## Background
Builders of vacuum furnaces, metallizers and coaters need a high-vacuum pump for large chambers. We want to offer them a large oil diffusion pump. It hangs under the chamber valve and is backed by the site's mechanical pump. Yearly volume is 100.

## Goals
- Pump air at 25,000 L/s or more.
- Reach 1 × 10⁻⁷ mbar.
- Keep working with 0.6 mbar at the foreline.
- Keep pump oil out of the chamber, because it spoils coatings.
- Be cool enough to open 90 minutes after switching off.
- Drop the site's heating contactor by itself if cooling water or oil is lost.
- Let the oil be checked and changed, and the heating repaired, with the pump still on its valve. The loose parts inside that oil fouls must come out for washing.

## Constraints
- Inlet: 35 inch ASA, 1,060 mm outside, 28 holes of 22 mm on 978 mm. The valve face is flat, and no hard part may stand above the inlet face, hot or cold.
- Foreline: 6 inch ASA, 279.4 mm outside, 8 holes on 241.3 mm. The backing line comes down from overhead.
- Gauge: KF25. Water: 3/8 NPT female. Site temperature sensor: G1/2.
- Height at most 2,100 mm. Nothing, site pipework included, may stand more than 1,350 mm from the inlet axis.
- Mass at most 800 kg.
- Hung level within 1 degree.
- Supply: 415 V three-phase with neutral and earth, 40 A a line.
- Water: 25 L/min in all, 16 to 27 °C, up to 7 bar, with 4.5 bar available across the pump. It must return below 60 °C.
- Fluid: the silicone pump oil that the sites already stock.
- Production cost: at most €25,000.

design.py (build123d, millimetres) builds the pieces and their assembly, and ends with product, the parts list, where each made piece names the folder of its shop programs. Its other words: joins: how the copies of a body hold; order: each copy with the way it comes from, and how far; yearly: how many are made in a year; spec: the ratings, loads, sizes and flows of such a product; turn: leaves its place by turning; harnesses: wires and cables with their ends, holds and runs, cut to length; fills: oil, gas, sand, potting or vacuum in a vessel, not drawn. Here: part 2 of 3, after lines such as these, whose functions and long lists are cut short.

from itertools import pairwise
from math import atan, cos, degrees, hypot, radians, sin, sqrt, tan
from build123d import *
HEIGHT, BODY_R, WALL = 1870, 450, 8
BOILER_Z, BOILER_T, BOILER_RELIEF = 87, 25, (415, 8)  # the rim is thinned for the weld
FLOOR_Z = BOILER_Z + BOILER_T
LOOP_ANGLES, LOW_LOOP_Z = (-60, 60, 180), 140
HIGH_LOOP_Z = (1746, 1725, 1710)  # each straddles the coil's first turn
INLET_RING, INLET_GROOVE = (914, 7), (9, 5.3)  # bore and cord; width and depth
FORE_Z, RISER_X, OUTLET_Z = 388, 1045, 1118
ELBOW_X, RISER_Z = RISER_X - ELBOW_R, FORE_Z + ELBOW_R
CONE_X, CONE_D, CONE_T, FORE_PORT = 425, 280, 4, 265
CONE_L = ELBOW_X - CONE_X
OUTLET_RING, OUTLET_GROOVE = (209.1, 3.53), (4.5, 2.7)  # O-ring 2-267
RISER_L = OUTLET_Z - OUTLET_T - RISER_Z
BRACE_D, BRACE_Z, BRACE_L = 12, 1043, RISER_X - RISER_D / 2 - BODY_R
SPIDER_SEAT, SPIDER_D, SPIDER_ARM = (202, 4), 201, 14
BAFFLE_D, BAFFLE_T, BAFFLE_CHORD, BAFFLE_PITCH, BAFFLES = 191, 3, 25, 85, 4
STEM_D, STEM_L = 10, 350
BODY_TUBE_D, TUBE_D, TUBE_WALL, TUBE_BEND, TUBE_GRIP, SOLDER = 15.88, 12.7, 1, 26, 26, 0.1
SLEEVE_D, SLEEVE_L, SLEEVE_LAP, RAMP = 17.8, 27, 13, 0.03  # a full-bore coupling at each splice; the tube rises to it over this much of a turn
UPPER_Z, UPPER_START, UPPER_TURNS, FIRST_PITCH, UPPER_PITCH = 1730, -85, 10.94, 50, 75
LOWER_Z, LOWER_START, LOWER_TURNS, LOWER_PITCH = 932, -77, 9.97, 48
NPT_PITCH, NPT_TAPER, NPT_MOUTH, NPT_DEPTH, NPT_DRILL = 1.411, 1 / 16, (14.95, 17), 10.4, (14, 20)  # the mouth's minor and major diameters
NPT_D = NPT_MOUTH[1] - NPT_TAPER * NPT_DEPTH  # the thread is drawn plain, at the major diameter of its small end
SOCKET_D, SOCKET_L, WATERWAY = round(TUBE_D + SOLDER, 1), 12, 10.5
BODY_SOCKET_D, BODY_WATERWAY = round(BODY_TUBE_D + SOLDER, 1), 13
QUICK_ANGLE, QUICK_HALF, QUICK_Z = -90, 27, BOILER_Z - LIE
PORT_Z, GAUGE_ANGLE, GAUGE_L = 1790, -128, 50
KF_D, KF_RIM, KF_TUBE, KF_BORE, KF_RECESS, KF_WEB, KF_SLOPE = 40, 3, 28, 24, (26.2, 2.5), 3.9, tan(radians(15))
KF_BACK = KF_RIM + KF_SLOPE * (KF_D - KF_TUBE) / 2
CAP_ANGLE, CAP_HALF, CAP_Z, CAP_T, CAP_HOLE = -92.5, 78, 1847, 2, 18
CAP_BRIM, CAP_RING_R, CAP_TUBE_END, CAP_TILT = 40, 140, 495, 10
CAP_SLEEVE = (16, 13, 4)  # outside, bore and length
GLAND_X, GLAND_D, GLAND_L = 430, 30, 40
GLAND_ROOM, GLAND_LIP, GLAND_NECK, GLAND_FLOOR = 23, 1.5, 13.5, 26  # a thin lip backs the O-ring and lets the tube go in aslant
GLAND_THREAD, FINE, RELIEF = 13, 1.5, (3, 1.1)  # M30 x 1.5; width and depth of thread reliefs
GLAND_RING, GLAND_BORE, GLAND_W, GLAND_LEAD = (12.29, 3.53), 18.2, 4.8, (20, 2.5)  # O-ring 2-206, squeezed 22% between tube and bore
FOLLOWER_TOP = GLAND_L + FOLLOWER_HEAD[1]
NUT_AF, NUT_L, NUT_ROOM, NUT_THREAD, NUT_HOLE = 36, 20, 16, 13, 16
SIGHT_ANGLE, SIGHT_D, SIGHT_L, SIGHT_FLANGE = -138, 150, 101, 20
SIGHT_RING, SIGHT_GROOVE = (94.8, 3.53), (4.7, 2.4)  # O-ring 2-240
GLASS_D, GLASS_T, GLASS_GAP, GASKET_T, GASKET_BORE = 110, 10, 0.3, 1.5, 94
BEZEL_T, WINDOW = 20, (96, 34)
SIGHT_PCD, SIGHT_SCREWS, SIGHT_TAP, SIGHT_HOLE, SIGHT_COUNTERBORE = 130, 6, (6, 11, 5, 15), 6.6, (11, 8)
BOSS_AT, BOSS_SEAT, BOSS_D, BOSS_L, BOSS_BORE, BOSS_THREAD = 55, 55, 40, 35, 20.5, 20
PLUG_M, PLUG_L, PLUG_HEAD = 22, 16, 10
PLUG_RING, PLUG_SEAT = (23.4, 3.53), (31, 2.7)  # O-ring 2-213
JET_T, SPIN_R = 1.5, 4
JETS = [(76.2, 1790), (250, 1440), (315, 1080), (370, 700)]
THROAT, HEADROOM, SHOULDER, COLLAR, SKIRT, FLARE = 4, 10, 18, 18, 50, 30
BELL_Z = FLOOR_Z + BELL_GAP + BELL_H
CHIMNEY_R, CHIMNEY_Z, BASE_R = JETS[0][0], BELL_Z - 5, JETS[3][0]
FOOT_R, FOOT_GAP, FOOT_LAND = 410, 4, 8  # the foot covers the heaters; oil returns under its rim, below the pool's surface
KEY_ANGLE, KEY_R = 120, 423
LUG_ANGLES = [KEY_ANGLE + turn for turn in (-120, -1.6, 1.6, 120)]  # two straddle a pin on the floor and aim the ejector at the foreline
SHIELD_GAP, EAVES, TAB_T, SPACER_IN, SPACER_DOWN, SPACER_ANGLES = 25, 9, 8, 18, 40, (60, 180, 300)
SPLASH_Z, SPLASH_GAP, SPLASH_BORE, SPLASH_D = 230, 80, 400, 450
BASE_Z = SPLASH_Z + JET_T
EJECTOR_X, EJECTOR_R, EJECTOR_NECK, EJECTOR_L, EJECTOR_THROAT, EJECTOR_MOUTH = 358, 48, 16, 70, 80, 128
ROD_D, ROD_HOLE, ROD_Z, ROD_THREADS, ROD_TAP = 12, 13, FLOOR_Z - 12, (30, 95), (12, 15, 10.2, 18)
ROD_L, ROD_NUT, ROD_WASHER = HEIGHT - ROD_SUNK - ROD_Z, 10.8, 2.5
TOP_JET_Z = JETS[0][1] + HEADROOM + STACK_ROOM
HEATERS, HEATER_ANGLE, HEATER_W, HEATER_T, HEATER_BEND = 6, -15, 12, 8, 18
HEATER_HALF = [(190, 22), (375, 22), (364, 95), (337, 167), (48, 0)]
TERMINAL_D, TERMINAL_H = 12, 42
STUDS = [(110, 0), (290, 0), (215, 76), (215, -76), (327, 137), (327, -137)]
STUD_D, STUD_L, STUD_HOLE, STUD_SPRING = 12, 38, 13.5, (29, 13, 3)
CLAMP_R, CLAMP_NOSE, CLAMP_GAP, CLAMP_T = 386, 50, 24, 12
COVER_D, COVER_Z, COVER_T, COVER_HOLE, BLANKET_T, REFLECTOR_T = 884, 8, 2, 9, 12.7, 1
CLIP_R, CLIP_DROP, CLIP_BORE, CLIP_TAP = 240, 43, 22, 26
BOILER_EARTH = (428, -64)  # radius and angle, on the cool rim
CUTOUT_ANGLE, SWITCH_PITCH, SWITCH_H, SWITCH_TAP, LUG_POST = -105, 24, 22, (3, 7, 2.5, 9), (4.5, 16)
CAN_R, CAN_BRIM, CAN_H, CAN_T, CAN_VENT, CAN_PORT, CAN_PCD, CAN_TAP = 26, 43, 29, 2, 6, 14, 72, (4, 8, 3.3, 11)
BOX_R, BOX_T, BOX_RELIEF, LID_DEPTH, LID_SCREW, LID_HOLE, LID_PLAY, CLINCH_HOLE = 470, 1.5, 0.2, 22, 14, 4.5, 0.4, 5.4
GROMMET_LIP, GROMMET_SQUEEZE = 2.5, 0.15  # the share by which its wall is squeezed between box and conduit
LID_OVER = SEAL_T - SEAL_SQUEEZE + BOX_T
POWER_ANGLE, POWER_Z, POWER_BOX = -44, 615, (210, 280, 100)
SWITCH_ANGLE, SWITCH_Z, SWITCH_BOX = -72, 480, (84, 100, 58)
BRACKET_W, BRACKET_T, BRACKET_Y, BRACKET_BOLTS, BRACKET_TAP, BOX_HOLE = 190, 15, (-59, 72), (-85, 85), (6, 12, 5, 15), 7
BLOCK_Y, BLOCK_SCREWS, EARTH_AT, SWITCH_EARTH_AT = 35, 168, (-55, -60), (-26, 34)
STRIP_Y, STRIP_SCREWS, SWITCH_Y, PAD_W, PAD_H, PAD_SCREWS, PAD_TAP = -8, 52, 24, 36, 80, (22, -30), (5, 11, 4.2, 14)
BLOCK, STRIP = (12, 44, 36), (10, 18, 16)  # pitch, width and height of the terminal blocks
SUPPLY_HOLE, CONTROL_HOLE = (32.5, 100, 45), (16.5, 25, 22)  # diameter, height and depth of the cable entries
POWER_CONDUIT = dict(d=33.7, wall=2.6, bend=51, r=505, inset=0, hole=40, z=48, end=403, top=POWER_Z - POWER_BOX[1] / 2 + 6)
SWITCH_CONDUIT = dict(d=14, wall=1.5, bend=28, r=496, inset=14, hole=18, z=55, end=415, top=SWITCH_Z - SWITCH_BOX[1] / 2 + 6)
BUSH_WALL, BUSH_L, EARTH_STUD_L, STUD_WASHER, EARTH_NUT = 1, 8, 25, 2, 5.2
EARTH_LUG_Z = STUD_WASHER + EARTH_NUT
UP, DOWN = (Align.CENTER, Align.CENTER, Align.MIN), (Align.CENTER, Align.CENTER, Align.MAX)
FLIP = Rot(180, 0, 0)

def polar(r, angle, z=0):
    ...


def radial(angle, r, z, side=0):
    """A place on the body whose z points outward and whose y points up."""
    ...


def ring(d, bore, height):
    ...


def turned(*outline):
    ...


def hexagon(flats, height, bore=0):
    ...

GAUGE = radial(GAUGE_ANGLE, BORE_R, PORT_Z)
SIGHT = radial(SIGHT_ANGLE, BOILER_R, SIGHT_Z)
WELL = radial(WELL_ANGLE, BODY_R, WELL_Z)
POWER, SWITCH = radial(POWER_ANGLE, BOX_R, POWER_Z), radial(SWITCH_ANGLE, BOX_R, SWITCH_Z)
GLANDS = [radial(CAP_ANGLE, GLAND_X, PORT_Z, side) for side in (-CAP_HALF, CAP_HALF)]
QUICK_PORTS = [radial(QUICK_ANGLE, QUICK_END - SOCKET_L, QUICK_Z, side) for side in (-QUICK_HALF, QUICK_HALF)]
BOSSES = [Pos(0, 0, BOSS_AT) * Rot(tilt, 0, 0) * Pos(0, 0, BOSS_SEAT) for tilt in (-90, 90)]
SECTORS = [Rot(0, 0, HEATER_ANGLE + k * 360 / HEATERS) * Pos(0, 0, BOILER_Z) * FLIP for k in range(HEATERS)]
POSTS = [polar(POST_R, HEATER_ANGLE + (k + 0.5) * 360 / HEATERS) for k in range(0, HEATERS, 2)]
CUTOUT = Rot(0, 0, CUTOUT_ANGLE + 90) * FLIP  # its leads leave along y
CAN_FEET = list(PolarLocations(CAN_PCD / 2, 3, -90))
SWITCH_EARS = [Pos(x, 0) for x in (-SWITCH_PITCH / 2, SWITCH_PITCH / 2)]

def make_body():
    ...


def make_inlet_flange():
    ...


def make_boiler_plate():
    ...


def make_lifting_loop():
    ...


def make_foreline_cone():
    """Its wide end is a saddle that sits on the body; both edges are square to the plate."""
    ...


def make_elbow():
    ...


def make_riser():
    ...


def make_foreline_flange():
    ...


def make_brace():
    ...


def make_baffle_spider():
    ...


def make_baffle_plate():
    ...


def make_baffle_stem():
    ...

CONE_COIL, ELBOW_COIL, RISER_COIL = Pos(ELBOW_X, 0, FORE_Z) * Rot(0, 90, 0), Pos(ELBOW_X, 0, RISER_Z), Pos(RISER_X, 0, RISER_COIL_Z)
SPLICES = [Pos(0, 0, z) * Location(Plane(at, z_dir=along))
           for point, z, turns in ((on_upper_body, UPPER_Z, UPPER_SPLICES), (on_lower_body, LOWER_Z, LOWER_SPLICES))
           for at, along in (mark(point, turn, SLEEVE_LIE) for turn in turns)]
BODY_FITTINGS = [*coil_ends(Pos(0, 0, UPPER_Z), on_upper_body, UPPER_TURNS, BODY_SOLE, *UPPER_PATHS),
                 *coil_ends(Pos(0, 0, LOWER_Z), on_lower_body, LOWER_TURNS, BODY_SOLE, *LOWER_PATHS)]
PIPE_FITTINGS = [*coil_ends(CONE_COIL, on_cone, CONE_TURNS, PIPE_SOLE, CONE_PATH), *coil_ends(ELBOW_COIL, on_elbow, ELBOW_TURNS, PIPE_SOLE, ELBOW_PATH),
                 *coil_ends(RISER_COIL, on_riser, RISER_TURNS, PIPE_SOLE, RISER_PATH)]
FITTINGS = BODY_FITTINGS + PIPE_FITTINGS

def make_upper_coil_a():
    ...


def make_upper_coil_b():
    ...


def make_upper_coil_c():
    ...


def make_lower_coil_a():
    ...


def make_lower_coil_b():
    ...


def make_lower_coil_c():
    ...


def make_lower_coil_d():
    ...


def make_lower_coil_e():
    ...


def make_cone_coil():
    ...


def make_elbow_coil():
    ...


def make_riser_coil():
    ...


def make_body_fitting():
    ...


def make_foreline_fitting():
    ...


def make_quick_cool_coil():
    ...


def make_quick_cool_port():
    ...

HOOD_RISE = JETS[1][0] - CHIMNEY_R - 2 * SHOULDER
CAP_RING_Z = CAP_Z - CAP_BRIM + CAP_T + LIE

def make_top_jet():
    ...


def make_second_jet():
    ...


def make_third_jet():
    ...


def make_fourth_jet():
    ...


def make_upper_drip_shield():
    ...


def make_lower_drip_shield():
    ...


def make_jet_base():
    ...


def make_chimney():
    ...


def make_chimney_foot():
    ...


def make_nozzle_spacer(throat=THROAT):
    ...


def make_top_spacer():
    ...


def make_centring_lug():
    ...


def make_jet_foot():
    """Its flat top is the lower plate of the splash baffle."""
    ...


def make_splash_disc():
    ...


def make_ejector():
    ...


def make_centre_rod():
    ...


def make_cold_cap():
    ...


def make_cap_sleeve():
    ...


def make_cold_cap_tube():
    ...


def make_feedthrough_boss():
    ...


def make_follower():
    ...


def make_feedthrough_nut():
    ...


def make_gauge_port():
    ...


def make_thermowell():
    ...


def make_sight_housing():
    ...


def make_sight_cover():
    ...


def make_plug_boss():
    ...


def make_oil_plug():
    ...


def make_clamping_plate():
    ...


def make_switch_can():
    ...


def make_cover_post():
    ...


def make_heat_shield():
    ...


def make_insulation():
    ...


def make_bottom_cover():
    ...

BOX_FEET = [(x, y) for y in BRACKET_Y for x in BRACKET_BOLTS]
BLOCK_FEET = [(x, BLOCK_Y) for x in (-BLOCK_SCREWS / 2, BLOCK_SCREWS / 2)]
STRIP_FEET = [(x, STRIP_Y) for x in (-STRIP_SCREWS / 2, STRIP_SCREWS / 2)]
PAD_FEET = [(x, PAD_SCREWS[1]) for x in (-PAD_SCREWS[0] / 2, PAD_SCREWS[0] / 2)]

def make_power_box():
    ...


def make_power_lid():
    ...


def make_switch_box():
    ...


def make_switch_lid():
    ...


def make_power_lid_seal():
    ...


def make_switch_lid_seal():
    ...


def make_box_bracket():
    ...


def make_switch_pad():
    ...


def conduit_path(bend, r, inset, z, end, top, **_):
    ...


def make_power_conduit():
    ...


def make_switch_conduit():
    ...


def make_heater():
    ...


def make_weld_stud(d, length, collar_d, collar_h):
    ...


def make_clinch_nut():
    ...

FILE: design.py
def make_thermal_switch(posts=False):
    with BuildPart() as switch:
        with BuildSketch():
            SlotCenterToCenter(SWITCH_PITCH, 8)
        extrude(amount=0.8)
        Cylinder(8, 13, align=UP)
        if posts:
            with GridLocations(2 * LUG_POST[0], 0, 2, 1):
                Cylinder(3, LUG_POST[1], align=UP)
                Cylinder(1.5, SWITCH_H, align=UP)
        else:
            with GridLocations(12, 0, 2, 1):
                Box(0.8, 6.3, SWITCH_H, align=UP)
        with Locations(*SWITCH_EARS):
            Hole(1.7)
    return switch.part


def make_terminals(ways, pitch, width, height, screws):
    """A ceramic block with a row of screw clamps along x, open to both sides."""
    with BuildPart() as block:
        Box(ways * pitch, width, height, align=UP)
        Box(screws + 10, width, 4, align=UP)
        with GridLocations(screws, 0, 2, 1):
            Hole(LID_HOLE / 2)
        with Locations((0, 0, height / 2)), GridLocations(pitch, width, ways, 2):
            Cylinder(0.3 * pitch, width / 2, rotation=(90, 0, 0), mode=Mode.SUBTRACT)
        with Locations((0, 0, height)), GridLocations(pitch, width / 2, ways, 2):
            Hole(0.3 * pitch, 3)
    return block.part


def make_cable_gland(thread, thread_l, flats, flats_h, height, cable):
    with BuildPart() as gland:
        add(hexagon(flats, flats_h))
        Cylinder(flats / 2 - 0.5, height, align=UP)
        fillet(gland.edges().sort_by(Axis.Z)[-1], 3)
        Cylinder(thread / 2, thread_l, align=DOWN)
        Hole(cable / 2)
    return gland.part


def make_conduit_bush(d, wall, **_):
    with BuildPart() as bush:
        Cylinder(d / 2, BUSH_WALL, align=UP)
        Cylinder(d / 2 - wall - SOLDER, BUSH_L, align=DOWN)
        Hole(d / 2 - wall - BUSH_WALL)
    return bush.part


def make_grommet(d, hole, **_):
    with BuildPart() as grommet:
        Cylinder(hole / 2 + GROMMET_LIP, BOX_T + 4)
        Cylinder(hole, BOX_T, mode=Mode.SUBTRACT)
        Cylinder(hole / 2, BOX_T)
        Hole(hole / 2 - (hole - d) / 2 / (1 - GROMMET_SQUEEZE))
    return grommet.part


def make_lead_clip():
    with BuildPart() as clip:
        Cylinder(5, CLIP_DROP, align=UP)
        Cylinder(CLIP_BORE / 2 + 2, 14, rotation=(0, 90, 0))
        Cylinder(CLIP_BORE / 2, 14, rotation=(0, 90, 0), mode=Mode.SUBTRACT)
        with Locations((0, 0, CLIP_DROP)):
            Hole(3, CLIP_TAP)
    return clip.part


def make_splice_sleeve():
    with BuildPart() as sleeve:
        Cylinder(SLEEVE_D / 2, SLEEVE_L)
        with Locations(*[side * Pos(0, 0, SLEEVE_L / 2) for side in (Pos(), FLIP)]):
            CounterBoreHole(BODY_TUBE_D / 2 - TUBE_WALL, BODY_SOCKET_D / 2, SLEEVE_LAP)
    return sleeve.part


def make_coupling():
    with BuildPart() as coupling:
        add(hexagon(22, 36, WATERWAY))
        Hole(TUBE_D / 2, 14)
        with Locations((0, 0, 36)):
            Hole(NPT_D / 2, NPT_DEPTH)
    return coupling.part


def make_kf_ring():
    with BuildPart() as carrier:
        Cylinder(13, 8)
        Cylinder(KF_TUBE / 2, KF_WEB)
        Hole(KF_BORE / 2)
    return carrier.part


def make_kf_blank():
    with BuildPart() as blank:
        add(turned((0, 0), (KF_D / 2, 0), (KF_D / 2, KF_RIM), (KF_TUBE / 2, KF_BACK), (KF_TUBE / 2, 5), (0, 5)))
        Hole(KF_RECESS[0] / 2, KF_RECESS[1])
    return blank.part


def make_kf_clamp_half():
    root, mouth = (KF_WEB / 2 + KF_RIM + KF_SLOPE * (KF_D / 2 - r) for r in (22, 16))
    with BuildPart() as half:
        add(turned((16, -8), (27.5, -8), (27.5, 8), (16, 8), (16, mouth), (22, root), (22, -root), (16, -mouth)))
        with Locations((33, 0)):
            Box(17, 18, 16)
        split(bisect_by=Plane.ZX.offset(1))
        with Locations((-31.5, 0)):
            Cylinder(6, 8, align=UP)
            Cylinder(6.2, 8, align=DOWN, mode=Mode.SUBTRACT)
        with Locations((38, 0)):
            Box(10, 20, 5.2, mode=Mode.SUBTRACT)
    return half.part


def make_kf_wing_bolt():
    with BuildPart() as bolt:
        for y, r, length in ((-6, 2.5, 38), (11, 5, 4), (-13, 5.5, 8)):
            with Locations((35.5, y)):
                Cylinder(r, length, rotation=(90, 0, 0))
        with Locations((35.5, -18)):
            Box(3, 10, 26)
    return bolt.part


def make_o_ring(bore, cord):
    return Torus((bore + cord) / 2, cord / 2)


def make_screw(d, length, head_d, head_h):
    with BuildPart() as screw:
        Cylinder(head_d / 2, head_h, align=UP)
        fillet(screw.edges().sort_by(Axis.Z)[-1], d / 6)
        Cylinder(d / 2, length, align=DOWN)
        add(Pos(0, 0, head_h / 2) * hexagon(0.7 * d, head_h), mode=Mode.SUBTRACT)
    return screw.part


def make_hex_bolt(d, length, flats, head_h):
    with BuildPart() as bolt:
        add(hexagon(flats, head_h))
        Cylinder(d / 2, length, align=DOWN)
    return bolt.part


def up(z):
    return Pos(0, 0, z)


def on_edge(r, z, angles):
    """Places round the jet for a tab that stands radially."""
    return [Rot(0, 0, angle) * Pos(r, TAB_T / 2, z) * Rot(90, 0, 0) for angle in angles]


def mouths(angle, r, z, end, top, **_):
    """The two ends of a conduit, with z pointing out of it."""
    return [Pos(polar(r, angle, top)), radial(angle, end, z) * FLIP]


def lid_screws(box, size):
    return [box * radial(angle, size[0] / 2 + BOX_T + LID_PLAY, size[2] + LID_OVER - LID_SCREW) for angle in (0, 180)]


KF_JOINT = GAUGE * up(GAUGE_L + KF_WEB / 2) * Rot(0, 0, -20)
WINDOW_FACE, OUTLET = SIGHT * up(SIGHT_L), Pos(RISER_X, 0, OUTLET_Z)
WATER_SWITCH, BOILER_SWITCH = SWITCH * Pos(0, SWITCH_Y), up(BOILER_Z) * CUTOUT
SUPPLY = POWER * radial(0, POWER_BOX[0] / 2, SUPPLY_HOLE[2], SUPPLY_HOLE[1])
CONTROL = SWITCH * radial(0, SWITCH_BOX[0] / 2, CONTROL_HOLE[2], CONTROL_HOLE[1])
EARTHS = [POWER * Pos(*EARTH_AT, BOX_T), Rot(0, 0, BOILER_EARTH[1]) * Pos(BOILER_EARTH[0], 0, BOILER_Z + BOILER_RELIEF[1]) * FLIP,
          SWITCH * Pos(*SWITCH_EARTH_AT, BOX_T)]
TRUNK = Rot(0, 0, HEATER_ANGLE - 180 / HEATERS) * up(BOILER_Z - STUD_WASHER - CLIP_DROP)
CLIP_STUD = TRUNK * Pos(CLIP_R, 0, STUD_WASHER + CLIP_DROP) * FLIP
ROD_NUTS = (FLOOR_Z, TOP_JET_Z - ROD_NUT, TOP_JET_Z + JET_T, CAP_Z - ROD_WASHER - ROD_NUT, CAP_Z + CAP_SLEEVE[2] + ROD_WASHER)
POWER_MOUTHS, SWITCH_MOUTHS = mouths(POWER_ANGLE, **POWER_CONDUIT), mouths(SWITCH_ANGLE, **SWITCH_CONDUIT)
POWER_LID, SWITCH_LID = POWER * up(POWER_BOX[2] + LID_OVER) * FLIP, SWITCH * up(SWITCH_BOX[2] + LID_OVER) * FLIP
GROMMETS = [box * radial(270, (size[1] - BOX_T) / 2, conduit["r"] - BOX_R)
            for box, size, conduit in ((POWER, POWER_BOX, POWER_CONDUIT), (SWITCH, SWITCH_BOX, SWITCH_CONDUIT))]
HEATER_STUDS = [sector * Pos(at) for sector in SECTORS for at in STUDS]
LID_SCREWS = lid_screws(POWER, POWER_BOX) + lid_screws(SWITCH, SWITCH_BOX)
TERMINAL_FEET = [box * Pos(at) for box, feet in ((POWER, BLOCK_FEET), (SWITCH, STRIP_FEET)) for at in feet]
CLINCH_NUTS = [place * FLIP for foot, screw in zip(TERMINAL_FEET, LID_SCREWS) for place in (foot, screw * up(-2 * BOX_T - LID_PLAY))]

if __name__ == "__main__":
    loop, spacer, heater, clamping_plate = make_lifting_loop(), make_nozzle_spacer(), make_heater(), make_clamping_plate()
    box_screw, small_stud, heater_stud = make_screw(4, 8, 8, 3.1), make_weld_stud(6, EARTH_STUD_L, 7.5, 1), make_weld_stud(STUD_D, STUD_L, 16, 5)
    assembly = Compound(children=[
        up(0) * make_body(),  # Body-1
        up(HEIGHT) * make_inlet_flange(),  # Inlet flange-1
        up(HEIGHT - INLET_GROOVE[1] + INLET_RING[1] / 2) * make_o_ring(*INLET_RING),  # Inlet O-ring-1
        up(BOILER_Z) * make_boiler_plate(),  # Boiler plate-1
        *[radial(angle, BODY_R, z) * loop for angle, high in zip(LOOP_ANGLES, HIGH_LOOP_Z) for z in (LOW_LOOP_Z, high)],  # Lifting loop
        radial(0, CONE_X, FORE_Z) * make_foreline_cone(),  # Foreline cone-1
        Pos(ELBOW_X, 0, FORE_Z) * make_elbow(),  # Elbow-1
        Pos(RISER_X, 0, RISER_Z) * make_riser(),  # Riser-1
        OUTLET * make_foreline_flange(),  # Foreline flange-1
        OUTLET * up(OUTLET_RING[1] / 2 - OUTLET_GROOVE[1]) * make_o_ring(*OUTLET_RING),  # Foreline O-ring-1
        radial(0, BODY_R, BRACE_Z) * make_brace(),  # Brace-1
        OUTLET * up(-SPIDER_SEAT[1]) * make_baffle_spider(),  # Baffle spider-1
        OUTLET * up(-STEM_L) * make_baffle_stem(),  # Baffle stem-1
        *[OUTLET * up(-BAFFLE_PITCH * n) * Rot(0, 0, 180 * n) * make_baffle_plate() for n in range(1, BAFFLES + 1)],  # Baffle plate
        up(UPPER_Z) * make_upper_coil_a(),  # Upper coil A-1
        *[up(UPPER_Z - 2 * UPPER_PITCH * n) * make_upper_coil_b() for n in range(4)],  # Upper coil B
        up(UPPER_Z) * make_upper_coil_c(),  # Upper coil C-1
        up(LOWER_Z) * make_lower_coil_a(),  # Lower coil A-1
        up(LOWER_Z) * make_lower_coil_b(),  # Lower coil B-1
        up(LOWER_Z) * make_lower_coil_c(),  # Lower coil C-1
        up(LOWER_Z) * make_lower_coil_d(),  # Lower coil D-1
        up(LOWER_Z) * make_lower_coil_e(),  # Lower coil E-1
        *[place * make_splice_sleeve() for place in SPLICES],  # Splice sleeve
        CONE_COIL * make_cone_coil(),  # Cone coil-1
        ELBOW_COIL * make_elbow_coil(),  # Elbow coil-1
        RISER_COIL * make_riser_coil(),  # Riser coil-1
        *[place * make_body_fitting() for place in BODY_FITTINGS],  # Body fitting
        *[place * make_foreline_fitting() for place in PIPE_FITTINGS],  # Foreline fitting
        up(QUICK_Z) * Rot(0, 0, QUICK_ANGLE) * make_quick_cool_coil(),  # Quick cool coil-1
        *[place * make_quick_cool_port() for place in QUICK_PORTS],  # Quick cool port
        GAUGE * make_gauge_port(),  # Gauge port-1
        KF_JOINT * make_kf_ring(),  # Centring ring-1
        KF_JOINT * make_o_ring(KF_TUBE, 5),  # Centring ring seal-1
        KF_JOINT * up(KF_WEB / 2) * make_kf_blank(),  # Gauge blank-1
        *[KF_JOINT * side * make_kf_clamp_half() for side in (up(0), FLIP)],  # Gauge clamp half
        KF_JOINT * make_kf_wing_bolt(),  # Gauge clamp bolt-1
        WELL * make_thermowell(),  # Thermowell-1
        SIGHT * make_sight_housing(),  # Sight housing-1
        WINDOW_FACE * up(SIGHT_RING[1] / 2 - SIGHT_GROOVE[1]) * make_o_ring(*SIGHT_RING),  # Sight O-ring-1
        WINDOW_FACE * up(GLASS_GAP) * ring(GLASS_D, 0, GLASS_T),  # Sight glass-1
        WINDOW_FACE * up(GLASS_GAP + GLASS_T) * ring(GLASS_D, GASKET_BORE, GASKET_T),  # Sight gasket-1
        WINDOW_FACE * make_sight_cover(),  # Sight cover-1
        *[WINDOW_FACE * up(BEZEL_T - SIGHT_COUNTERBORE[1]) * at * make_screw(6, 20, 10, 6) for at in PolarLocations(SIGHT_PCD / 2, SIGHT_SCREWS)],  # Sight screw
        *[SIGHT * place * make_plug_boss() for place in BOSSES],  # Plug boss
        *[SIGHT * place * up(BOSS_L - PLUG_SEAT[1] / 2) * make_o_ring(*PLUG_RING) for place in BOSSES],  # Plug O-ring
        *[SIGHT * place * up(BOSS_L) * make_oil_plug() for place in BOSSES],  # Oil plug
        up(ROD_Z) * make_centre_rod(),  # Centre rod-1
        *[up(z) * hexagon(18, ROD_NUT, ROD_D) for z in ROD_NUTS],  # Rod nut
        *[up(z) * ring(24, ROD_HOLE, ROD_WASHER) for z in (CAP_Z - ROD_WASHER, CAP_Z + CAP_SLEEVE[2])],  # Rod washer
        up(CAP_Z) * make_cap_sleeve(),  # Cap sleeve-1
        Pos(polar(KEY_R, KEY_ANGLE, FLOOR_Z)) * make_weld_stud(10, 30, 13, 4),  # Jet key-1
        up(SPLASH_Z) * FLIP * make_jet_foot(),  # Jet foot-1
        *[place * make_centring_lug() for place in on_edge(FOOT_R + JET_T, FLOOR_Z, LUG_ANGLES)],  # Centring lug
        up(BASE_Z) * make_jet_base(),  # Jet base-1
        radial(0, EJECTOR_X, FORE_Z) * make_ejector(),  # Ejector-1
        up(JETS[2][1] - JET_T) * FLIP * make_fourth_jet(),  # Fourth jet-1
        up(JETS[1][1] - JET_T) * FLIP * make_third_jet(),  # Third jet-1
        up(JETS[2][1] + JETS[2][0] - JETS[1][0] + HEADROOM) * FLIP * make_lower_drip_shield(),  # Lower drip shield-1
        up(CHIMNEY_Z) * make_chimney(),  # Chimney-1
        up(BELL_Z) * FLIP * make_chimney_foot(),  # Chimney foot-1
        up(SPLASH_Z + SPLASH_GAP) * make_splash_disc(),  # Splash disc-1
        up(JETS[1][1] + HEADROOM + HOOD_RISE) * FLIP * make_second_jet(),  # Second jet-1
        up(JETS[1][1] + HEADROOM + HOOD_RISE + SHIELD_GAP + HEADROOM) * FLIP * make_upper_drip_shield(),  # Upper drip shield-1
        up(TOP_JET_Z) * FLIP * make_top_jet(),  # Top jet-1
        *[place * make_top_spacer() for place in on_edge(*JETS[0], SPACER_ANGLES)],  # Top spacer
        *[place * spacer for r, z in JETS[1:] for place in on_edge(r, z, SPACER_ANGLES)],  # Nozzle spacer
        up(CAP_Z) * FLIP * make_cold_cap(),  # Cold cap-1
        up(CAP_RING_Z) * Rot(0, 0, CAP_ANGLE) * make_cold_cap_tube(),  # Cold cap tube-1
        *[place * make_feedthrough_boss() for place in GLANDS],  # Feedthrough boss
        *[place * up(GLAND_FLOOR + GLAND_RING[1] / 2) * make_o_ring(*GLAND_RING) for place in GLANDS],  # Feedthrough gasket
        *[place * up(FOLLOWER_TOP) * make_follower() for place in GLANDS],  # Follower
        *[place * up(FOLLOWER_TOP - NUT_ROOM) * make_feedthrough_nut() for place in GLANDS],  # Feedthrough nut
        *[place * up(CAP_TUBE_END - GLAND_X - 14) * make_coupling() for place in GLANDS],  # Coupling
        *[sector * heater for sector in SECTORS],  # Heater
        *[sector * up(HEATER_T) * clamping_plate for sector in SECTORS],  # Clamping plate
        *[place * heater_stud for place in HEATER_STUDS],  # Heater stud
        *[place * up(HEATER_T + CLAMP_T) * ring(*STUD_SPRING) for place in HEATER_STUDS],  # Heater washer
        *[place * up(HEATER_T + CLAMP_T + STUD_SPRING[2]) * hexagon(18, ROD_NUT, STUD_D) for place in HEATER_STUDS],  # Heater nut
        *[Pos(at) * up(BOILER_Z) * FLIP * make_cover_post() for at in POSTS],  # Cover post
        CLIP_STUD * small_stud,  # Clip stud-1
        TRUNK * Pos(CLIP_R, 0) * make_lead_clip(),  # Lead clip-1
        up(COVER_Z + COVER_T + BLANKET_T) * make_heat_shield(),  # Heat shield-1
        up(COVER_Z + COVER_T) * make_insulation(),  # Insulation-1
        up(COVER_Z) * make_bottom_cover(),  # Bottom cover-1
        *[Pos(at) * up(COVER_Z) * FLIP * make_hex_bolt(8, 12, 13, 5.3) for at in POSTS],  # Cover bolt
        *[Rot(0, 0, POWER_ANGLE) * Pos(BOX_R, 0, POWER_Z + y - BRACKET_T / 2) * make_box_bracket() for y in BRACKET_Y],  # Box bracket
        Rot(0, 0, POWER_ANGLE) * make_power_conduit(),  # Power conduit-1
        *[place * make_conduit_bush(**POWER_CONDUIT) for place in POWER_MOUTHS],  # Power conduit bush
        POWER * make_power_box(),  # Power box-1
        *[POWER * Pos(*at, BOX_T) * make_hex_bolt(6, 10, 10, 4) for at in BOX_FEET],  # Box bolt
        POWER * Pos(0, BLOCK_Y, BOX_T) * make_terminals(2 * HEATERS, *BLOCK, BLOCK_SCREWS),  # Power terminals-1
        SUPPLY * make_cable_gland(32, 8, 36, 7.4, 31, 21),  # Supply gland-1
        SUPPLY * up(-BOX_T) * FLIP * hexagon(36, 4, 32),  # Supply gland nut-1
        *[place * small_stud for place in EARTHS],  # Earth stud
        *[place * ring(24, 8.4, STUD_WASHER) for place in (*EARTHS, CLIP_STUD)],  # Stud washer
        *[place * up(z) * hexagon(10, EARTH_NUT, 6) for z in (STUD_WASHER, EARTH_LUG_Z + 1.7) for place in EARTHS],  # Earth nut
        *[place * up(EARTH_LUG_Z + 1) * ring(11, 6.4, 0.7) for place in EARTHS],  # Earth lock washer
        GROMMETS[0] * make_grommet(**POWER_CONDUIT),  # Power grommet-1
        POWER_LID * make_power_lid(),  # Power lid-1
        POWER_LID * up(BOX_T) * make_power_lid_seal(),  # Power lid seal-1
        SWITCH * make_switch_pad(),  # Switch pad-1
        Rot(0, 0, SWITCH_ANGLE) * make_switch_conduit(),  # Switch conduit-1
        *[place * make_conduit_bush(**SWITCH_CONDUIT) for place in SWITCH_MOUTHS],  # Switch conduit bush
        SWITCH * make_switch_box(),  # Switch box-1
        *[SWITCH * Pos(*at, BOX_T) * ring(10, 5.3, 0.6) for at in PAD_FEET],  # Pad lock washer
        *[SWITCH * Pos(*at, BOX_T + 0.6) * make_screw(5, 10, 9.5, 3.7) for at in PAD_FEET],  # Pad screw
        WATER_SWITCH * make_thermal_switch(),  # Water switch-1
        BOILER_SWITCH * make_thermal_switch(posts=True),  # Boiler switch-1
        BOILER_SWITCH * up(CAN_H) * Rot(0, 180, 0) * make_switch_can(),  # Switch can-1
        *[BOILER_SWITCH * foot * up(CAN_T) * box_screw for foot in CAN_FEET],  # Can screw
        *[place * ear * up(0.8) * make_screw(3, 6, 5.6, 2.4) for place in (WATER_SWITCH, BOILER_SWITCH) for ear in SWITCH_EARS],  # Switch screw
        SWITCH * Pos(0, STRIP_Y, BOX_T) * make_terminals(4, *STRIP, STRIP_SCREWS),  # Switch terminals-1
        *[place * make_clinch_nut() for place in CLINCH_NUTS],  # Clinch nut
        *[place * up(BOX_T + 4) * box_screw for place in TERMINAL_FEET],  # Terminal screw
        CONTROL * make_cable_gland(16, 6, 18, 5, 21, 9),  # Control gland-1
        CONTROL * up(-BOX_T) * FLIP * hexagon(19, 2.8, 16),  # Control gland nut-1
        GROMMETS[1] * make_grommet(**SWITCH_CONDUIT),  # Switch grommet-1
        SWITCH_LID * make_switch_lid(),  # Switch lid-1
        SWITCH_LID * up(BOX_T) * make_switch_lid_seal(),  # Switch lid seal-1
        *[place * ring(8, 4.3, 0.5) for place in LID_SCREWS],  # Lid lock washer
        *[place * up(0.5) * box_screw for place in LID_SCREWS],  # Lid screw
    ])


def spot(place, x=0, y=0, z=0):
    return [round(v, 3) for v in (place * Pos(x, y, z)).position]


def way(place, x=0, y=0, z=0):
    return [round(v, 5) for v in (place * Pos(x, y, z)).position - place.position]


def copies(name, last, first=1):
    return [f"{name}-{n}" for n in range(first, last + 1)]


def put(names, place, travel):
    """A step whose pieces come in along the z of that place."""
    return {"put": [names] if isinstance(names, str) else names, "from": way(place, z=1), "travel": travel}


def made(material, finish, *names, **more):
    return {name: {"folder": name.lower().replace(" ", "_"), "material": material, "finish": finish, **more} for name in names}


def bought(what, material, finish, **more):
    return {"bought": what, "material": material, "finish": finish, **more}


def thread(male, d, pitch, start, end):
    return {"male": male, "d": d, "pitch": pitch, "from": [0, 0, start], "to": [0, 0, end]}


def joins(kind, base, *names):
    return [[base, name, kind] for name in names]


STEEL, STAINLESS, PAINT, ABOVE = "mild steel S235", "stainless steel 304", "#8f8c8a paint", up(0)
CAP_PIVOT = radial(CAP_ANGLE, GLAND_X + GLAND_FLOOR - GLAND_LIP / 2, PORT_Z)
STAGES = ["Chimney-1", "Third jet-1", "Fourth jet-1", "Jet base-1"]
UPPER_LENGTHS = ["Upper coil A-1", *copies("Upper coil B", 4), "Upper coil C-1"]
LOWER_LENGTHS = [f"Lower coil {letter}-1" for letter in "ABCDE"]
TUBE_ENDS = [coil[end] for coil in (UPPER_LENGTHS, LOWER_LENGTHS, ["Cone coil-1"], ["Elbow coil-1"], ["Riser coil-1"]) for end in (0, -1)]
FITTING_NAMES = copies("Body fitting", 4) + copies("Foreline fitting", 6)
WALLS = ["Body-1", "Body-1", "Foreline cone-1", "Elbow-1", "Riser-1"]


def spliced(group, lengths, first_sleeve):
    steps = [{"put": lengths[:1]}]
    for n, length in enumerate(lengths[1:], first_sleeve):
        steps += [put(f"Splice sleeve-{n}", SPLICES[n - 1], 200), {"put": [length], "path": [way(SPLICES[n - 1], z=SLEEVE_L), [0, 0, -200]]}]
    return {"group": group, "steps": steps}


def through(angle, conduit):
    """Points along a conduit, from its box down into the heater room."""
    path = conduit_path(**conduit)
    points = [edge @ share for edge in reversed(path[1:]) for share in (1, 0.5)[:1 + (edge.length > conduit["d"])]]
    return [spot(Rot(0, 0, angle), *point) for point in (*points, path[0] @ 1, path[0] @ 0)]


def pair_end(copy, by, place, first, second, out, **more):
    middle = (Vector(first) + Vector(second)) / 2
    return {"on": copy, "by": by, "at": spot(place, *middle), "out": way(place, *out), "pins": {"1": spot(place, *first), "2": spot(place, *second)}, **more}


# Opposite heaters are parallel pairs in star, 33 A a line on 415 V. The star point takes the supply's neutral, so each keeps 240 V if another fails.
# Five-core cable, 40 A breaker and contactor are the installer's. Leads in the heater room end in nickel lugs and run in glass sleeving
LEAD, LEAD_AMPS = "AWG10 nickel mica glass 600 V", 16.7
HEATER_POSTS = [(HEATER_HALF[0][0], side * HEATER_HALF[0][1], TERMINAL_H) for side in (1, -1)]
HEATER_HARNESS = {
    "name": "Heater leads", "after": "Box bolt-1",
    "ends": {
        "block": {"on": "Power terminals-1", "by": "ferrule", "at": spot(POWER, 0, BLOCK_Y - BLOCK[1] / 2, BOX_T + BLOCK[2] / 2),
                  "out": [0, 0, -1], "row": way(POWER, x=1), "pitch": BLOCK[0]},
        "box": {"on": "Earth stud-1", "by": "ring M6", "at": spot(EARTHS[0], z=EARTH_LUG_Z), "out": way(POWER, x=1), "row": way(POWER, z=1)},
        "boiler": {"on": "Earth stud-2", "by": "ring M6", "at": spot(EARTHS[1], z=EARTH_LUG_Z), "out": way(EARTHS[1], y=-1), "row": [0, 0, -1]},
        **{f"h{n}": pair_end(f"Heater-{n}", "ring M5", sector, *HEATER_POSTS, (-1, 0, 0), row=[0, 0, -1]) for n, sector in enumerate(SECTORS, 1)}},
    "holds": {
        "fork": {"at": spot(POWER, 0, -105, POWER_CONDUIT["r"] - BOX_R), "along": [0, 0, -1]},
        "mouth": {"at": spot(POWER_MOUTHS[1], z=25), "along": way(POWER_MOUTHS[1], z=1)},
        "clip": {"by": "Lead clip-1", "at": spot(TRUNK, CLIP_R), "along": way(TRUNK, x=-1)},
        "hub": {"at": spot(TRUNK, 20), "along": way(TRUNK, x=-1)}},
    "runs": [["block", 120, "fork"], ["box", 75, "fork"], ["mouth", 180, spot(TRUNK, 365, -40, 8), spot(EARTHS[1], -10, -55, 30), "boiler"],
             {"via": ["fork", 585, *through(POWER_ANGLE, POWER_CONDUIT), "mouth", 145, "clip", 225, "hub"], "cover": "white sleeve"},
             *[["hub", length, f"h{n}"] for n, length in enumerate((170, 185, 205, 205, 185, 170), 1)]],
    "wires": [*[[f"L{n % 3 + 1}", f"block.{2 * (n % 3) + n // 3 + 1}", f"h{n + 1}.1", f"{LEAD} {('brown', 'black', 'grey')[n % 3]}", LEAD_AMPS] for n in range(HEATERS)],
              *[["N", f"block.{HEATERS + n}", f"h{n}.2", f"{LEAD} blue", LEAD_AMPS] for n in range(1, HEATERS + 1)],
              ["PE", "box.1", "boiler.1", f"{LEAD} green-yellow"]],
}

# Both switches reset themselves, and are brought out for the latch of the outside contactor; the control cable earths their box
WATER_TABS = pair_end("Water switch-1", "spade 6.3", WATER_SWITCH, (-6, 0, SWITCH_H), (6, 0, SWITCH_H), (0, 0, 1))
BOILER_LUGS = pair_end("Boiler switch-1", "ring M3", BOILER_SWITCH, *[(side * LUG_POST[0], 0, LUG_POST[1]) for side in (-1, 1)], (0, 1, 0), row=[0, 0, -1])
BOILER_ROUTE = [*through(SWITCH_ANGLE, SWITCH_CONDUIT), *[spot(BOILER_SWITCH, *at) for at in ((110, 290, 56), (0, 170, 56), (0, 90, 40), (0, 35, 17))]]
STRIP_WAYS = [(STRIP[0] * (n - 1.5), STRIP_Y - STRIP[1] / 2, BOX_T + STRIP[2] / 2) for n in range(4)]


def switch_harness(name, end, wire, ways, route, **cover):
    return {"name": f"{name} switch leads", "after": "Switch screw-1",
            "ends": {"strip": pair_end("Switch terminals-1", "ferrule", SWITCH, *ways, (0, -1, 0)), "switch": end},
            "runs": [{"via": ["strip", *route, "switch"], **cover}],
            "wires": [[f"{name.upper()}{pin}", f"strip.{pin}", f"switch.{pin}", f"AWG14 {wire} red", 1] for pin in (1, 2)]}


product = {
    "name": "Oil diffusion pump, 35 inch",
    "yearly": 100,
    "pieces": {
        # The paint bears heat and lies outside only; what sees the vacuum is descaled, cleaned and left bare
        **made(STEEL, PAINT, "Body", "Inlet flange", "Foreline cone", "Riser", "Foreline flange", "Sight housing", inside="steel"),
        **made(STEEL, PAINT, "Lifting loop", "Brace", "Thermowell", "Sight cover", "Box bracket", "Power conduit", "Switch conduit"),
        **made(STEEL, PAINT, "Plug boss", inside="steel", threads=[thread(False, PLUG_M, FINE, BOSS_L - PLUG_SEAT[1], BOSS_L - BOSS_THREAD)]),
        **made(STEEL, PAINT, "Feedthrough boss", inside="steel", threads=[thread(True, GLAND_D, FINE, GLAND_L, GLAND_L - GLAND_THREAD)]),
        **made(STEEL, "steel", "Boiler plate", threads=[thread(False, ROD_D, 1.75, BOILER_T, BOILER_T - ROD_TAP[1])]),
        **made(STEEL, "steel", "Baffle spider", "Baffle stem", "Baffle plate", "Cover post"),
        **made(STAINLESS, PAINT, "Quick cool port"),
        **made("steel DC01", PAINT, "Power box", "Power lid", "Switch box", "Switch lid", "Bottom cover"),
        **made("copper", PAINT, *[copy[:-2] for copy in UPPER_LENGTHS + LOWER_LENGTHS + TUBE_ENDS], "Switch pad"),
        **made("copper", "copper", "Quick cool coil"),
        **made("copper", "nickel", "Cold cap", "Cold cap tube", "Switch can"),
        **made("brass CW617N", PAINT, "Body fitting", "Foreline fitting"),
        **made("brass C360", "brass", "Follower"),
        **made("brass C360", "brass", "Feedthrough nut", threads=[thread(False, GLAND_D, FINE, 0, NUT_THREAD)]),
        **made(STAINLESS, "stainless", "Gauge port", "Jet base", "Centring lug", "Jet foot", "Splash disc", "Ejector", "Fourth jet", "Third jet",
               "Second jet", "Top jet", "Upper drip shield", "Lower drip shield", "Chimney", "Chimney foot", "Nozzle spacer", "Top spacer",
               "Cap sleeve", "Clamping plate", "Heat shield"),
        **made(STAINLESS, "stainless", "Oil plug", threads=[thread(True, PLUG_M, FINE, -RELIEF[0], -PLUG_L)]),
        **made("stainless steel 430", "stainless", "Centre rod",
               threads=[thread(True, ROD_D, 1.75, 0, ROD_THREADS[0]), thread(True, ROD_D, 1.75, ROD_L - ROD_THREADS[1], ROD_L)]),
        **made("foam", "black rubber", "Power lid seal", "Switch lid seal"),
        **made("ceramic fibre board", "white", "Insulation"),
        "Elbow": bought("butt-weld elbow 90 degrees, EN 10253, 219.1 x 10, R 305", STEEL, PAINT, inside="steel"),
        "Splice sleeve": bought("copper solder coupling with centre stop, 5/8 inch tube, ASME B16.22", "copper", PAINT),
        "Feedthrough gasket": bought("ORING 12.29x3.53", "rubber FKM", "black rubber"),
        "Inlet O-ring": bought("ORING 914x7", "rubber NBR", "black rubber"),
        "Foreline O-ring": bought("ORING 209.1x3.53", "rubber NBR", "black rubber"),
        "Sight O-ring": bought("ORING 94.8x3.53", "rubber FKM", "black rubber"),
        "Plug O-ring": bought("ORING 23.4x3.53", "rubber FKM", "black rubber"),
        "Sight glass": bought("sight glass disc 110 x 10, ground to 0.1", "borosilicate glass 3.3", "clear"),
        "Sight gasket": bought("flexible graphite sight glass gasket 110 x 94 x 1.5", "graphite", "graphite"),  # a cushion; the O-ring seals
        "Centring ring": bought("KF25 centring ring with FKM O-ring 28 x 5", STAINLESS, "stainless"),
        "Centring ring seal": bought("KF25 centring ring with FKM O-ring 28 x 5", "rubber FKM", "black rubber"),
        "Gauge blank": bought("KF blank flange KF25, stainless", STAINLESS, "stainless"),
        # One bought clamp, drawn as two halves and a bolt without its hinge pins
        "Gauge clamp half": bought("half of a hinged KF25 clamp", "aluminium", "aluminium"),
        "Gauge clamp bolt": bought("swing bolt and wing nut of a KF25 clamp", "zinc steel", "#d9825b paint"),
        "Coupling": bought("compression coupling with nylon ferrule, 1/2 inch tube to 3/8 NPT female", "brass", "brass",
                           threads=[thread(False, NPT_D, NPT_PITCH, 36, 36 - NPT_DEPTH)]),
        "Heater": bought("flattened tubular heater 240 V 4000 W, nickel alloy sheath, M5 terminals", "nickel alloy 625", "steel", grams=700),
        "Heater stud": bought("drawn-arc weld stud M12 x 38, ISO 13918 FD, stainless A2-70", STAINLESS, "stainless", threads=[thread(True, STUD_D, 1.75, 5, STUD_L)]),
        "Heater washer": bought("conical spring washer DIN 6796, 13 x 29 x 3, heat-resisting alloy", "nickel alloy 625", "steel"),  # drawn flat
        "Jet key": bought("drawn-arc weld pin 10 x 30, ISO 13918 UD, steel", STEEL, "steel"),
        "Earth stud": bought("weld stud M6 x 25, ISO 13918 PT, steel 4.8, copper plated", STEEL, "copper plated steel", threads=[thread(True, 6, 1, 2, EARTH_STUD_L)]),
        "Clip stud": bought("weld stud M6 x 25, ISO 13918 PT, stainless", STAINLESS, "stainless", threads=[thread(True, 6, 1, 2, EARTH_STUD_L)]),
        "Lead clip": bought("split ring clip 22 mm with M6 boss, stainless", STAINLESS, "stainless", threads=[thread(False, 6, 1, CLIP_DROP, CLIP_DROP - CLIP_TAP)]),
        "Water switch": bought("ceramic bimetal disc thermostat, 93 C, opens when hot, 250 V 10 A", "steatite ceramic", "white ceramic", grams=8),
        "Boiler switch": bought("ceramic bimetal disc thermal cut-out, 316 C, opens when hot, 250 V 10 A, M3 terminals", "steatite ceramic", "white ceramic", grams=8),
        "Power terminals": bought("ceramic terminal block, 12 ways bridged as L1, L2, L3 and N, 16 mm2, 690 V, 76 A", "steatite ceramic", "white ceramic", grams=450),
        "Switch terminals": bought("ceramic terminal block, 4 ways, 4 mm2, 450 V, 24 A", "steatite ceramic", "white ceramic", grams=35),
        "Supply gland": bought("brass cable gland M32 x 1.5, cable 14 to 21 mm, IP68", "brass", "nickel", threads=[thread(True, 32, FINE, 0, -8)]),
        "Supply gland nut": bought("locknut M32 x 1.5", "brass", "nickel", threads=[thread(False, 32, FINE, 0, 4)]),
        "Control gland": bought("brass cable gland M16 x 1.5, cable 5 to 9 mm, IP68", "brass", "nickel", threads=[thread(True, 16, FINE, 0, -6)]),
        "Control gland nut": bought("locknut M16 x 1.5", "brass", "nickel", threads=[thread(False, 16, FINE, 0, 2.8)]),
        "Power conduit bush": bought("brass end ferrule for 1 inch conduit", "brass", "brass"),
        "Switch conduit bush": bought("brass end ferrule for 14 mm conduit", "brass", "brass"),
        "Power grommet": bought("silicone sealing grommet for a 40 mm hole and 1 inch conduit, 1.5 mm panel", "silicone", "grey rubber"),

        "Switch grommet": bought("silicone sealing grommet for an 18 mm hole and 14 mm conduit, 1.5 mm panel", "silicone", "grey rubber"),
        "Earth lock washer": bought("toothed lock washer DIN 6798 A 6.4, stainless", STAINLESS, "stainless"),
        "Pad lock washer": bought("toothed lock washer DIN 6798 A 5.3, stainless", STAINLESS, "stainless"),  # bonds the switch box to the body
        "Lid lock washer": bought("toothed lock washer DIN 6798 A 4.3, stainless", STAINLESS, "stainless"),  # earths the lid through its paint
        "Stud washer": bought("large washer ISO 7093, 8.4 x 24 x 2, stainless", STAINLESS, "stainless"),  # over a weld stud's flange
        "Rod nut": bought("ISO4032 M12", STAINLESS, "stainless"),
        "Rod washer": bought("ISO7089 M12", STAINLESS, "stainless"),
        "Can screw": bought("ISO7045 M4x8", STAINLESS, "stainless"),
        "Heater nut": bought("ISO4032 M12", STAINLESS, "stainless"),  # fitted with anti-seize paste
        "Sight screw": {"bought": "ISO4762 M6x20", "finish": PAINT},
        "Earth nut": {"bought": "ISO4032 M6"},
        "Cover bolt": {"bought": "ISO4017 M8x12"},
        "Box bolt": {"bought": "ISO4017 M6x10"},
        "Pad screw": {"bought": "ISO7045 M5x10"},
        "Switch screw": {"bought": "ISO7045 M3x6"},
        "Clinch nut": {"bought": "CLINCH M4"},
        "Terminal screw": {"bought": "ISO7045 M4x8"},
        "Lid screw": {"bought": "ISO7045 M4x8"},
    },
    "joins": [
        # TIG and MIG welds; those that hold the vacuum are run all round
        *joins("weld", "Body-1", "Inlet flange-1", "Boiler plate-1", "Foreline cone-1", "Brace-1", "Gauge port-1", "Thermowell-1", "Sight housing-1",
               "Power conduit-1", "Switch conduit-1", *copies("Lifting loop", 6), *copies("Feedthrough boss", 2), *copies("Quick cool port", 2),
               *copies("Box bracket", 2)),
        *joins("weld", "Elbow-1", "Foreline cone-1", "Riser-1"),
        *joins("weld", "Riser-1", "Foreline flange-1", "Brace-1"),
        *joins("weld", "Sight housing-1", "Boiler plate-1", *copies("Plug boss", 2)),
        *joins("weld", "Baffle stem-1", "Baffle spider-1", *copies("Baffle plate", BAFFLES)),
        *joins("weld", "Jet base-1", "Ejector-1", "Jet foot-1"),
        *joins("weld", "Jet foot-1", *copies("Centring lug", 4)),
        *joins("weld", "Chimney-1", "Chimney foot-1", "Splash disc-1", "Second jet-1", "Upper drip shield-1", *copies("Top spacer", 3)),
        *joins("weld", "Third jet-1", "Lower drip shield-1"),
        *[[STAGES[1 + n // 3], name, "weld"] for n, name in enumerate(copies("Nozzle spacer", 9))],
        # Stud welds
        *joins("weld", "Boiler plate-1", "Jet key-1", "Earth stud-2", "Clip stud-1", *copies("Heater stud", len(HEATER_STUDS)), *copies("Cover post", 3)),
        *joins("weld", "Power box-1", "Earth stud-1"),
        *joins("weld", "Switch box-1", "Earth stud-3"),
        # Silver brazed by torch, which bears the boiler's heat and the welds near by
        *joins("solder", "Body-1", *UPPER_LENGTHS, *LOWER_LENGTHS),
        *[[pipe, coil, "solder"] for pipe, coil in zip(WALLS[2:], TUBE_ENDS[4::2])],
        *[[length, f"Splice sleeve-{n}", "solder"] for n, pair in enumerate([*pairwise(UPPER_LENGTHS), *pairwise(LOWER_LENGTHS)], 1) for length in pair],
        *[[base, name, "solder"] for n, name in enumerate(FITTING_NAMES) for base in (TUBE_ENDS[n], WALLS[n // 2])],
        *joins("solder", "Quick cool coil-1", "Boiler plate-1", *copies("Quick cool port", 2)),
        *joins("solder", "Body-1", "Switch pad-1"),
        *joins("solder", "Cold cap-1", "Cold cap tube-1"),
        *joins("solder", "Power conduit-1", *copies("Power conduit bush", 2)),
        *joins("solder", "Switch conduit-1", *copies("Switch conduit bush", 2)),
        *joins("press", "Power box-1", *copies("Clinch nut", 4)),
        *joins("press", "Switch box-1", *copies("Clinch nut", 8, 5)),
        *joins("clamp", "Cold cap tube-1", *copies("Coupling", 2)),  # its nut closes a nylon ferrule, which leaves the tube round and slides off for service
        *joins("glue", "Power lid-1", "Power lid seal-1"),
        *joins("glue", "Switch lid-1", "Switch lid seal-1"),
        *[join for half in copies("Gauge clamp half", 2) for join in joins("clamp", half, "Gauge port-1", "Gauge blank-1", "Gauge clamp bolt-1")],
        # The stages stand on each other, and the top jet on the rod keeps them from lifting off
        *joins("rests", "Boiler plate-1", *copies("Centring lug", 4)),
        *[[name, ("Second jet-1", *STAGES[1:])[n // 3], "rests"] for n, name in enumerate(copies("Nozzle spacer", 9))],
        *joins("rests", "Inlet flange-1", "Inlet O-ring-1"),
        *joins("rests", "Foreline flange-1", "Foreline O-ring-1", "Baffle spider-1"),
        *joins("rests", "Bottom cover-1", "Insulation-1"),
        *joins("rests", "Insulation-1", "Heat shield-1"),
    ],
    "order": [
        {"put": ["Body-1"]},
        # The coils are spliced and pressure tested on the bench, sprung open by 20 degrees (4 across) to slide on, and drawn tight by their ends
        spliced("lower coil", LOWER_LENGTHS, len(UPPER_LENGTHS)),
        put("@lower coil", FLIP, LOWER_Z + 20),
        spliced("upper coil", UPPER_LENGTHS, 1),
        put("@upper coil", ABOVE, HEIGHT - LOWER_Z),
        {"group": "boiler", "steps": [{"put": ["Boiler plate-1"]}, put("Jet key-1", ABOVE, 20), put("Earth stud-2", FLIP, 20)]},
        put("@boiler", FLIP, 160),
        {"group": "sight port", "steps": [{"put": ["Sight housing-1"]}, *[put(f"Plug boss-{n}", SIGHT * at, 20) for n, at in enumerate(BOSSES, 1)]]},
        put("@sight port", SIGHT, 30),
        put("Thermowell-1", WELL, 60),
        put("Inlet flange-1", ABOVE, 30),
        put("Gauge port-1", GAUGE, 120),
        put(copies("Feedthrough boss", 2), GLANDS[0], 120),
        put("Foreline cone-1", radial(0, 0, 0), 130),
        put("Cone coil-1", radial(0, 0, 0), CONE_L),
        {"group": "bend", "steps": [
            {"put": ["Elbow-1"]},
            {**put("Elbow coil-1", ABOVE, 50), "turn": {"at": [ELBOW_X, 0, RISER_Z], "axis": [0, -1, 0], "angle": 95}}]},
        put("@bend", radial(0, 0, 0), 30),
        put("Riser-1", ABOVE, 30),
        put("Riser coil-1", ABOVE, RISER_L + 20),
        put("Foreline flange-1", ABOVE, 30),
        *[{"put": [name], "path": [way(at, x=SOCKET_L + 2), way(at, z=100)]} for name, at in zip(FITTING_NAMES, FITTINGS)],
        put("Brace-1", radial(-90, 0, 0), 600),
        *[put(copies("Lifting loop", 2 * n, 2 * n - 1), radial(angle, 0, 0), 100) for n, angle in enumerate(LOOP_ANGLES, 1)],
        put("Quick cool coil-1", FLIP, 100),
        put(copies("Quick cool port", 2), QUICK_PORTS[0], 60),
        put(copies("Box bracket", 2), POWER, 60),
        put("Switch pad-1", SWITCH, 60),
        *[{"group": name, "steps": [{"put": [f"{name}-1"]}, *[put(f"{name} bush-{n}", at, 20) for n, at in enumerate(ends, 1)]]}
          for name, ends in (("Power conduit", POWER_MOUTHS), ("Switch conduit", SWITCH_MOUTHS))],
        put("@Power conduit", POWER, 100),
        put("@Switch conduit", SWITCH, 100),
        put(["Clip stud-1", *copies("Heater stud", len(HEATER_STUDS)), *copies("Cover post", 3)], FLIP, 100),
        put([*copies("Heater", HEATERS), "Stud washer-2", "Stud washer-4"], FLIP, 100),
        put(copies("Clamping plate", HEATERS), FLIP, 100),
        put(copies("Heater washer", len(HEATER_STUDS)), FLIP, 100),
        put([*copies("Heater nut", len(HEATER_STUDS)), "Earth nut-2", "Lead clip-1", "Boiler switch-1"], FLIP, 100),
        put([*copies("Switch screw", 4, 3), "Earth lock washer-2"], FLIP, 100),
        put("Earth nut-5", FLIP, 100),
        {"group": "power box", "steps": [
            {"put": ["Power box-1"]},
            *[put(f"Clinch nut-{n}", CLINCH_NUTS[n - 1], 20) for n in range(1, 5)],
            put("Earth stud-1", POWER, 110),
            put("Stud washer-1", POWER, 110),
            put(["Power terminals-1", "Earth nut-1"], POWER, 110),
            put([*copies("Terminal screw", 2), "Earth lock washer-1"], POWER, 110),
            put("Earth nut-4", POWER, 110),
            put("Power grommet-1", FLIP, 20),
            put("Supply gland-1", SUPPLY, 20),
            {"put": ["Supply gland nut-1"], "path": [way(SUPPLY, z=-10), way(POWER, z=100)]}]},
        {"put": ["@power box"], "path": [[0, 0, 10], way(POWER, z=150)]},
        put(copies("Box bolt", 4), POWER, 120),
        {"group": "switch box", "steps": [
            {"put": ["Switch box-1"]},
            *[put(f"Clinch nut-{n}", CLINCH_NUTS[n - 1], 20) for n in range(5, 9)],
            *[put(name, SWITCH, 70) for name in ("Earth stud-3", "Stud washer-3", "Earth nut-3", "Earth lock washer-3", "Earth nut-6")],
            put("Switch terminals-1", SWITCH, 70),
            put(copies("Terminal screw", 4, 3), SWITCH, 70),
            put("Switch grommet-1", FLIP, 20),
            put("Control gland-1", CONTROL, 20),
            {"put": ["Control gland nut-1"], "path": [way(CONTROL, z=-10), way(SWITCH, z=70)]}]},
        {"put": ["@switch box"], "path": [[0, 0, 10], way(SWITCH, z=150)]},
        put(copies("Pad lock washer", 2), SWITCH, 80),
        put([*copies("Pad screw", 2), "Water switch-1"], SWITCH, 80),
        put(copies("Switch screw", 2), SWITCH, 80),
        put("Switch can-1", FLIP, 100),  # it is slipped over the switch's leads before their lugs are screwed on
        put(copies("Can screw", 3), FLIP, 100),
        {"group": "floor", "steps": [{"put": ["Bottom cover-1"]}, put("Insulation-1", ABOVE, 20), put("Heat shield-1", ABOVE, 20)]},
        put("@floor", FLIP, 40),
        put(copies("Cover bolt", 3), FLIP, 40),
        *[{"group": name, "steps": [{"put": [f"{name}-1"]}, put(f"{name} seal-1", at, 30)]} for name, at in (("Power lid", POWER_LID), ("Switch lid", SWITCH_LID))],
        put("@Power lid", POWER, 40),
        put("@Switch lid", SWITCH, 40),
        *[put(f"{name}-{n}", at, 20) for n, at in enumerate(LID_SCREWS, 1) for name in ("Lid lock washer", "Lid screw")],
        *[put(name, SIGHT, 40) for name in ("Sight O-ring-1", "Sight glass-1", "Sight gasket-1", "Sight cover-1", copies("Sight screw", SIGHT_SCREWS))],
        *[put(f"{name}-{n}", SIGHT * at, 25) for n, at in enumerate(BOSSES, 1) for name in ("Plug O-ring", "Oil plug")],
        {"group": "baffle", "steps": [{"put": ["Baffle stem-1"]}, put("Baffle spider-1", ABOVE, 20),
                                      *[put(name, FLIP, STEM_L) for name in copies("Baffle plate", BAFFLES)]]},
        put("@baffle", ABOVE, STEM_L + 20),
        put("Centre rod-1", ABOVE, HEIGHT),
        put("Rod nut-1", ABOVE, HEIGHT),
        {"group": "base", "steps": [
            {"put": ["Jet base-1"]},
            put("Jet foot-1", FLIP, 30),
            put("Ejector-1", radial(0, 0, 0), 30),
            put(copies("Centring lug", 4), FLIP, 80),
            put(copies("Nozzle spacer", 9, 7), ABOVE, 30)]},
        put("@base", ABOVE, HEIGHT),
        {"group": "fourth stage", "steps": [{"put": ["Fourth jet-1"]}, put(copies("Nozzle spacer", 6, 4), ABOVE, 30)]},
        put("@fourth stage", ABOVE, HEIGHT),
        {"group": "third stage", "steps": [{"put": ["Third jet-1"]}, put("Lower drip shield-1", ABOVE, 400), put(copies("Nozzle spacer", 3), ABOVE, 30)]},
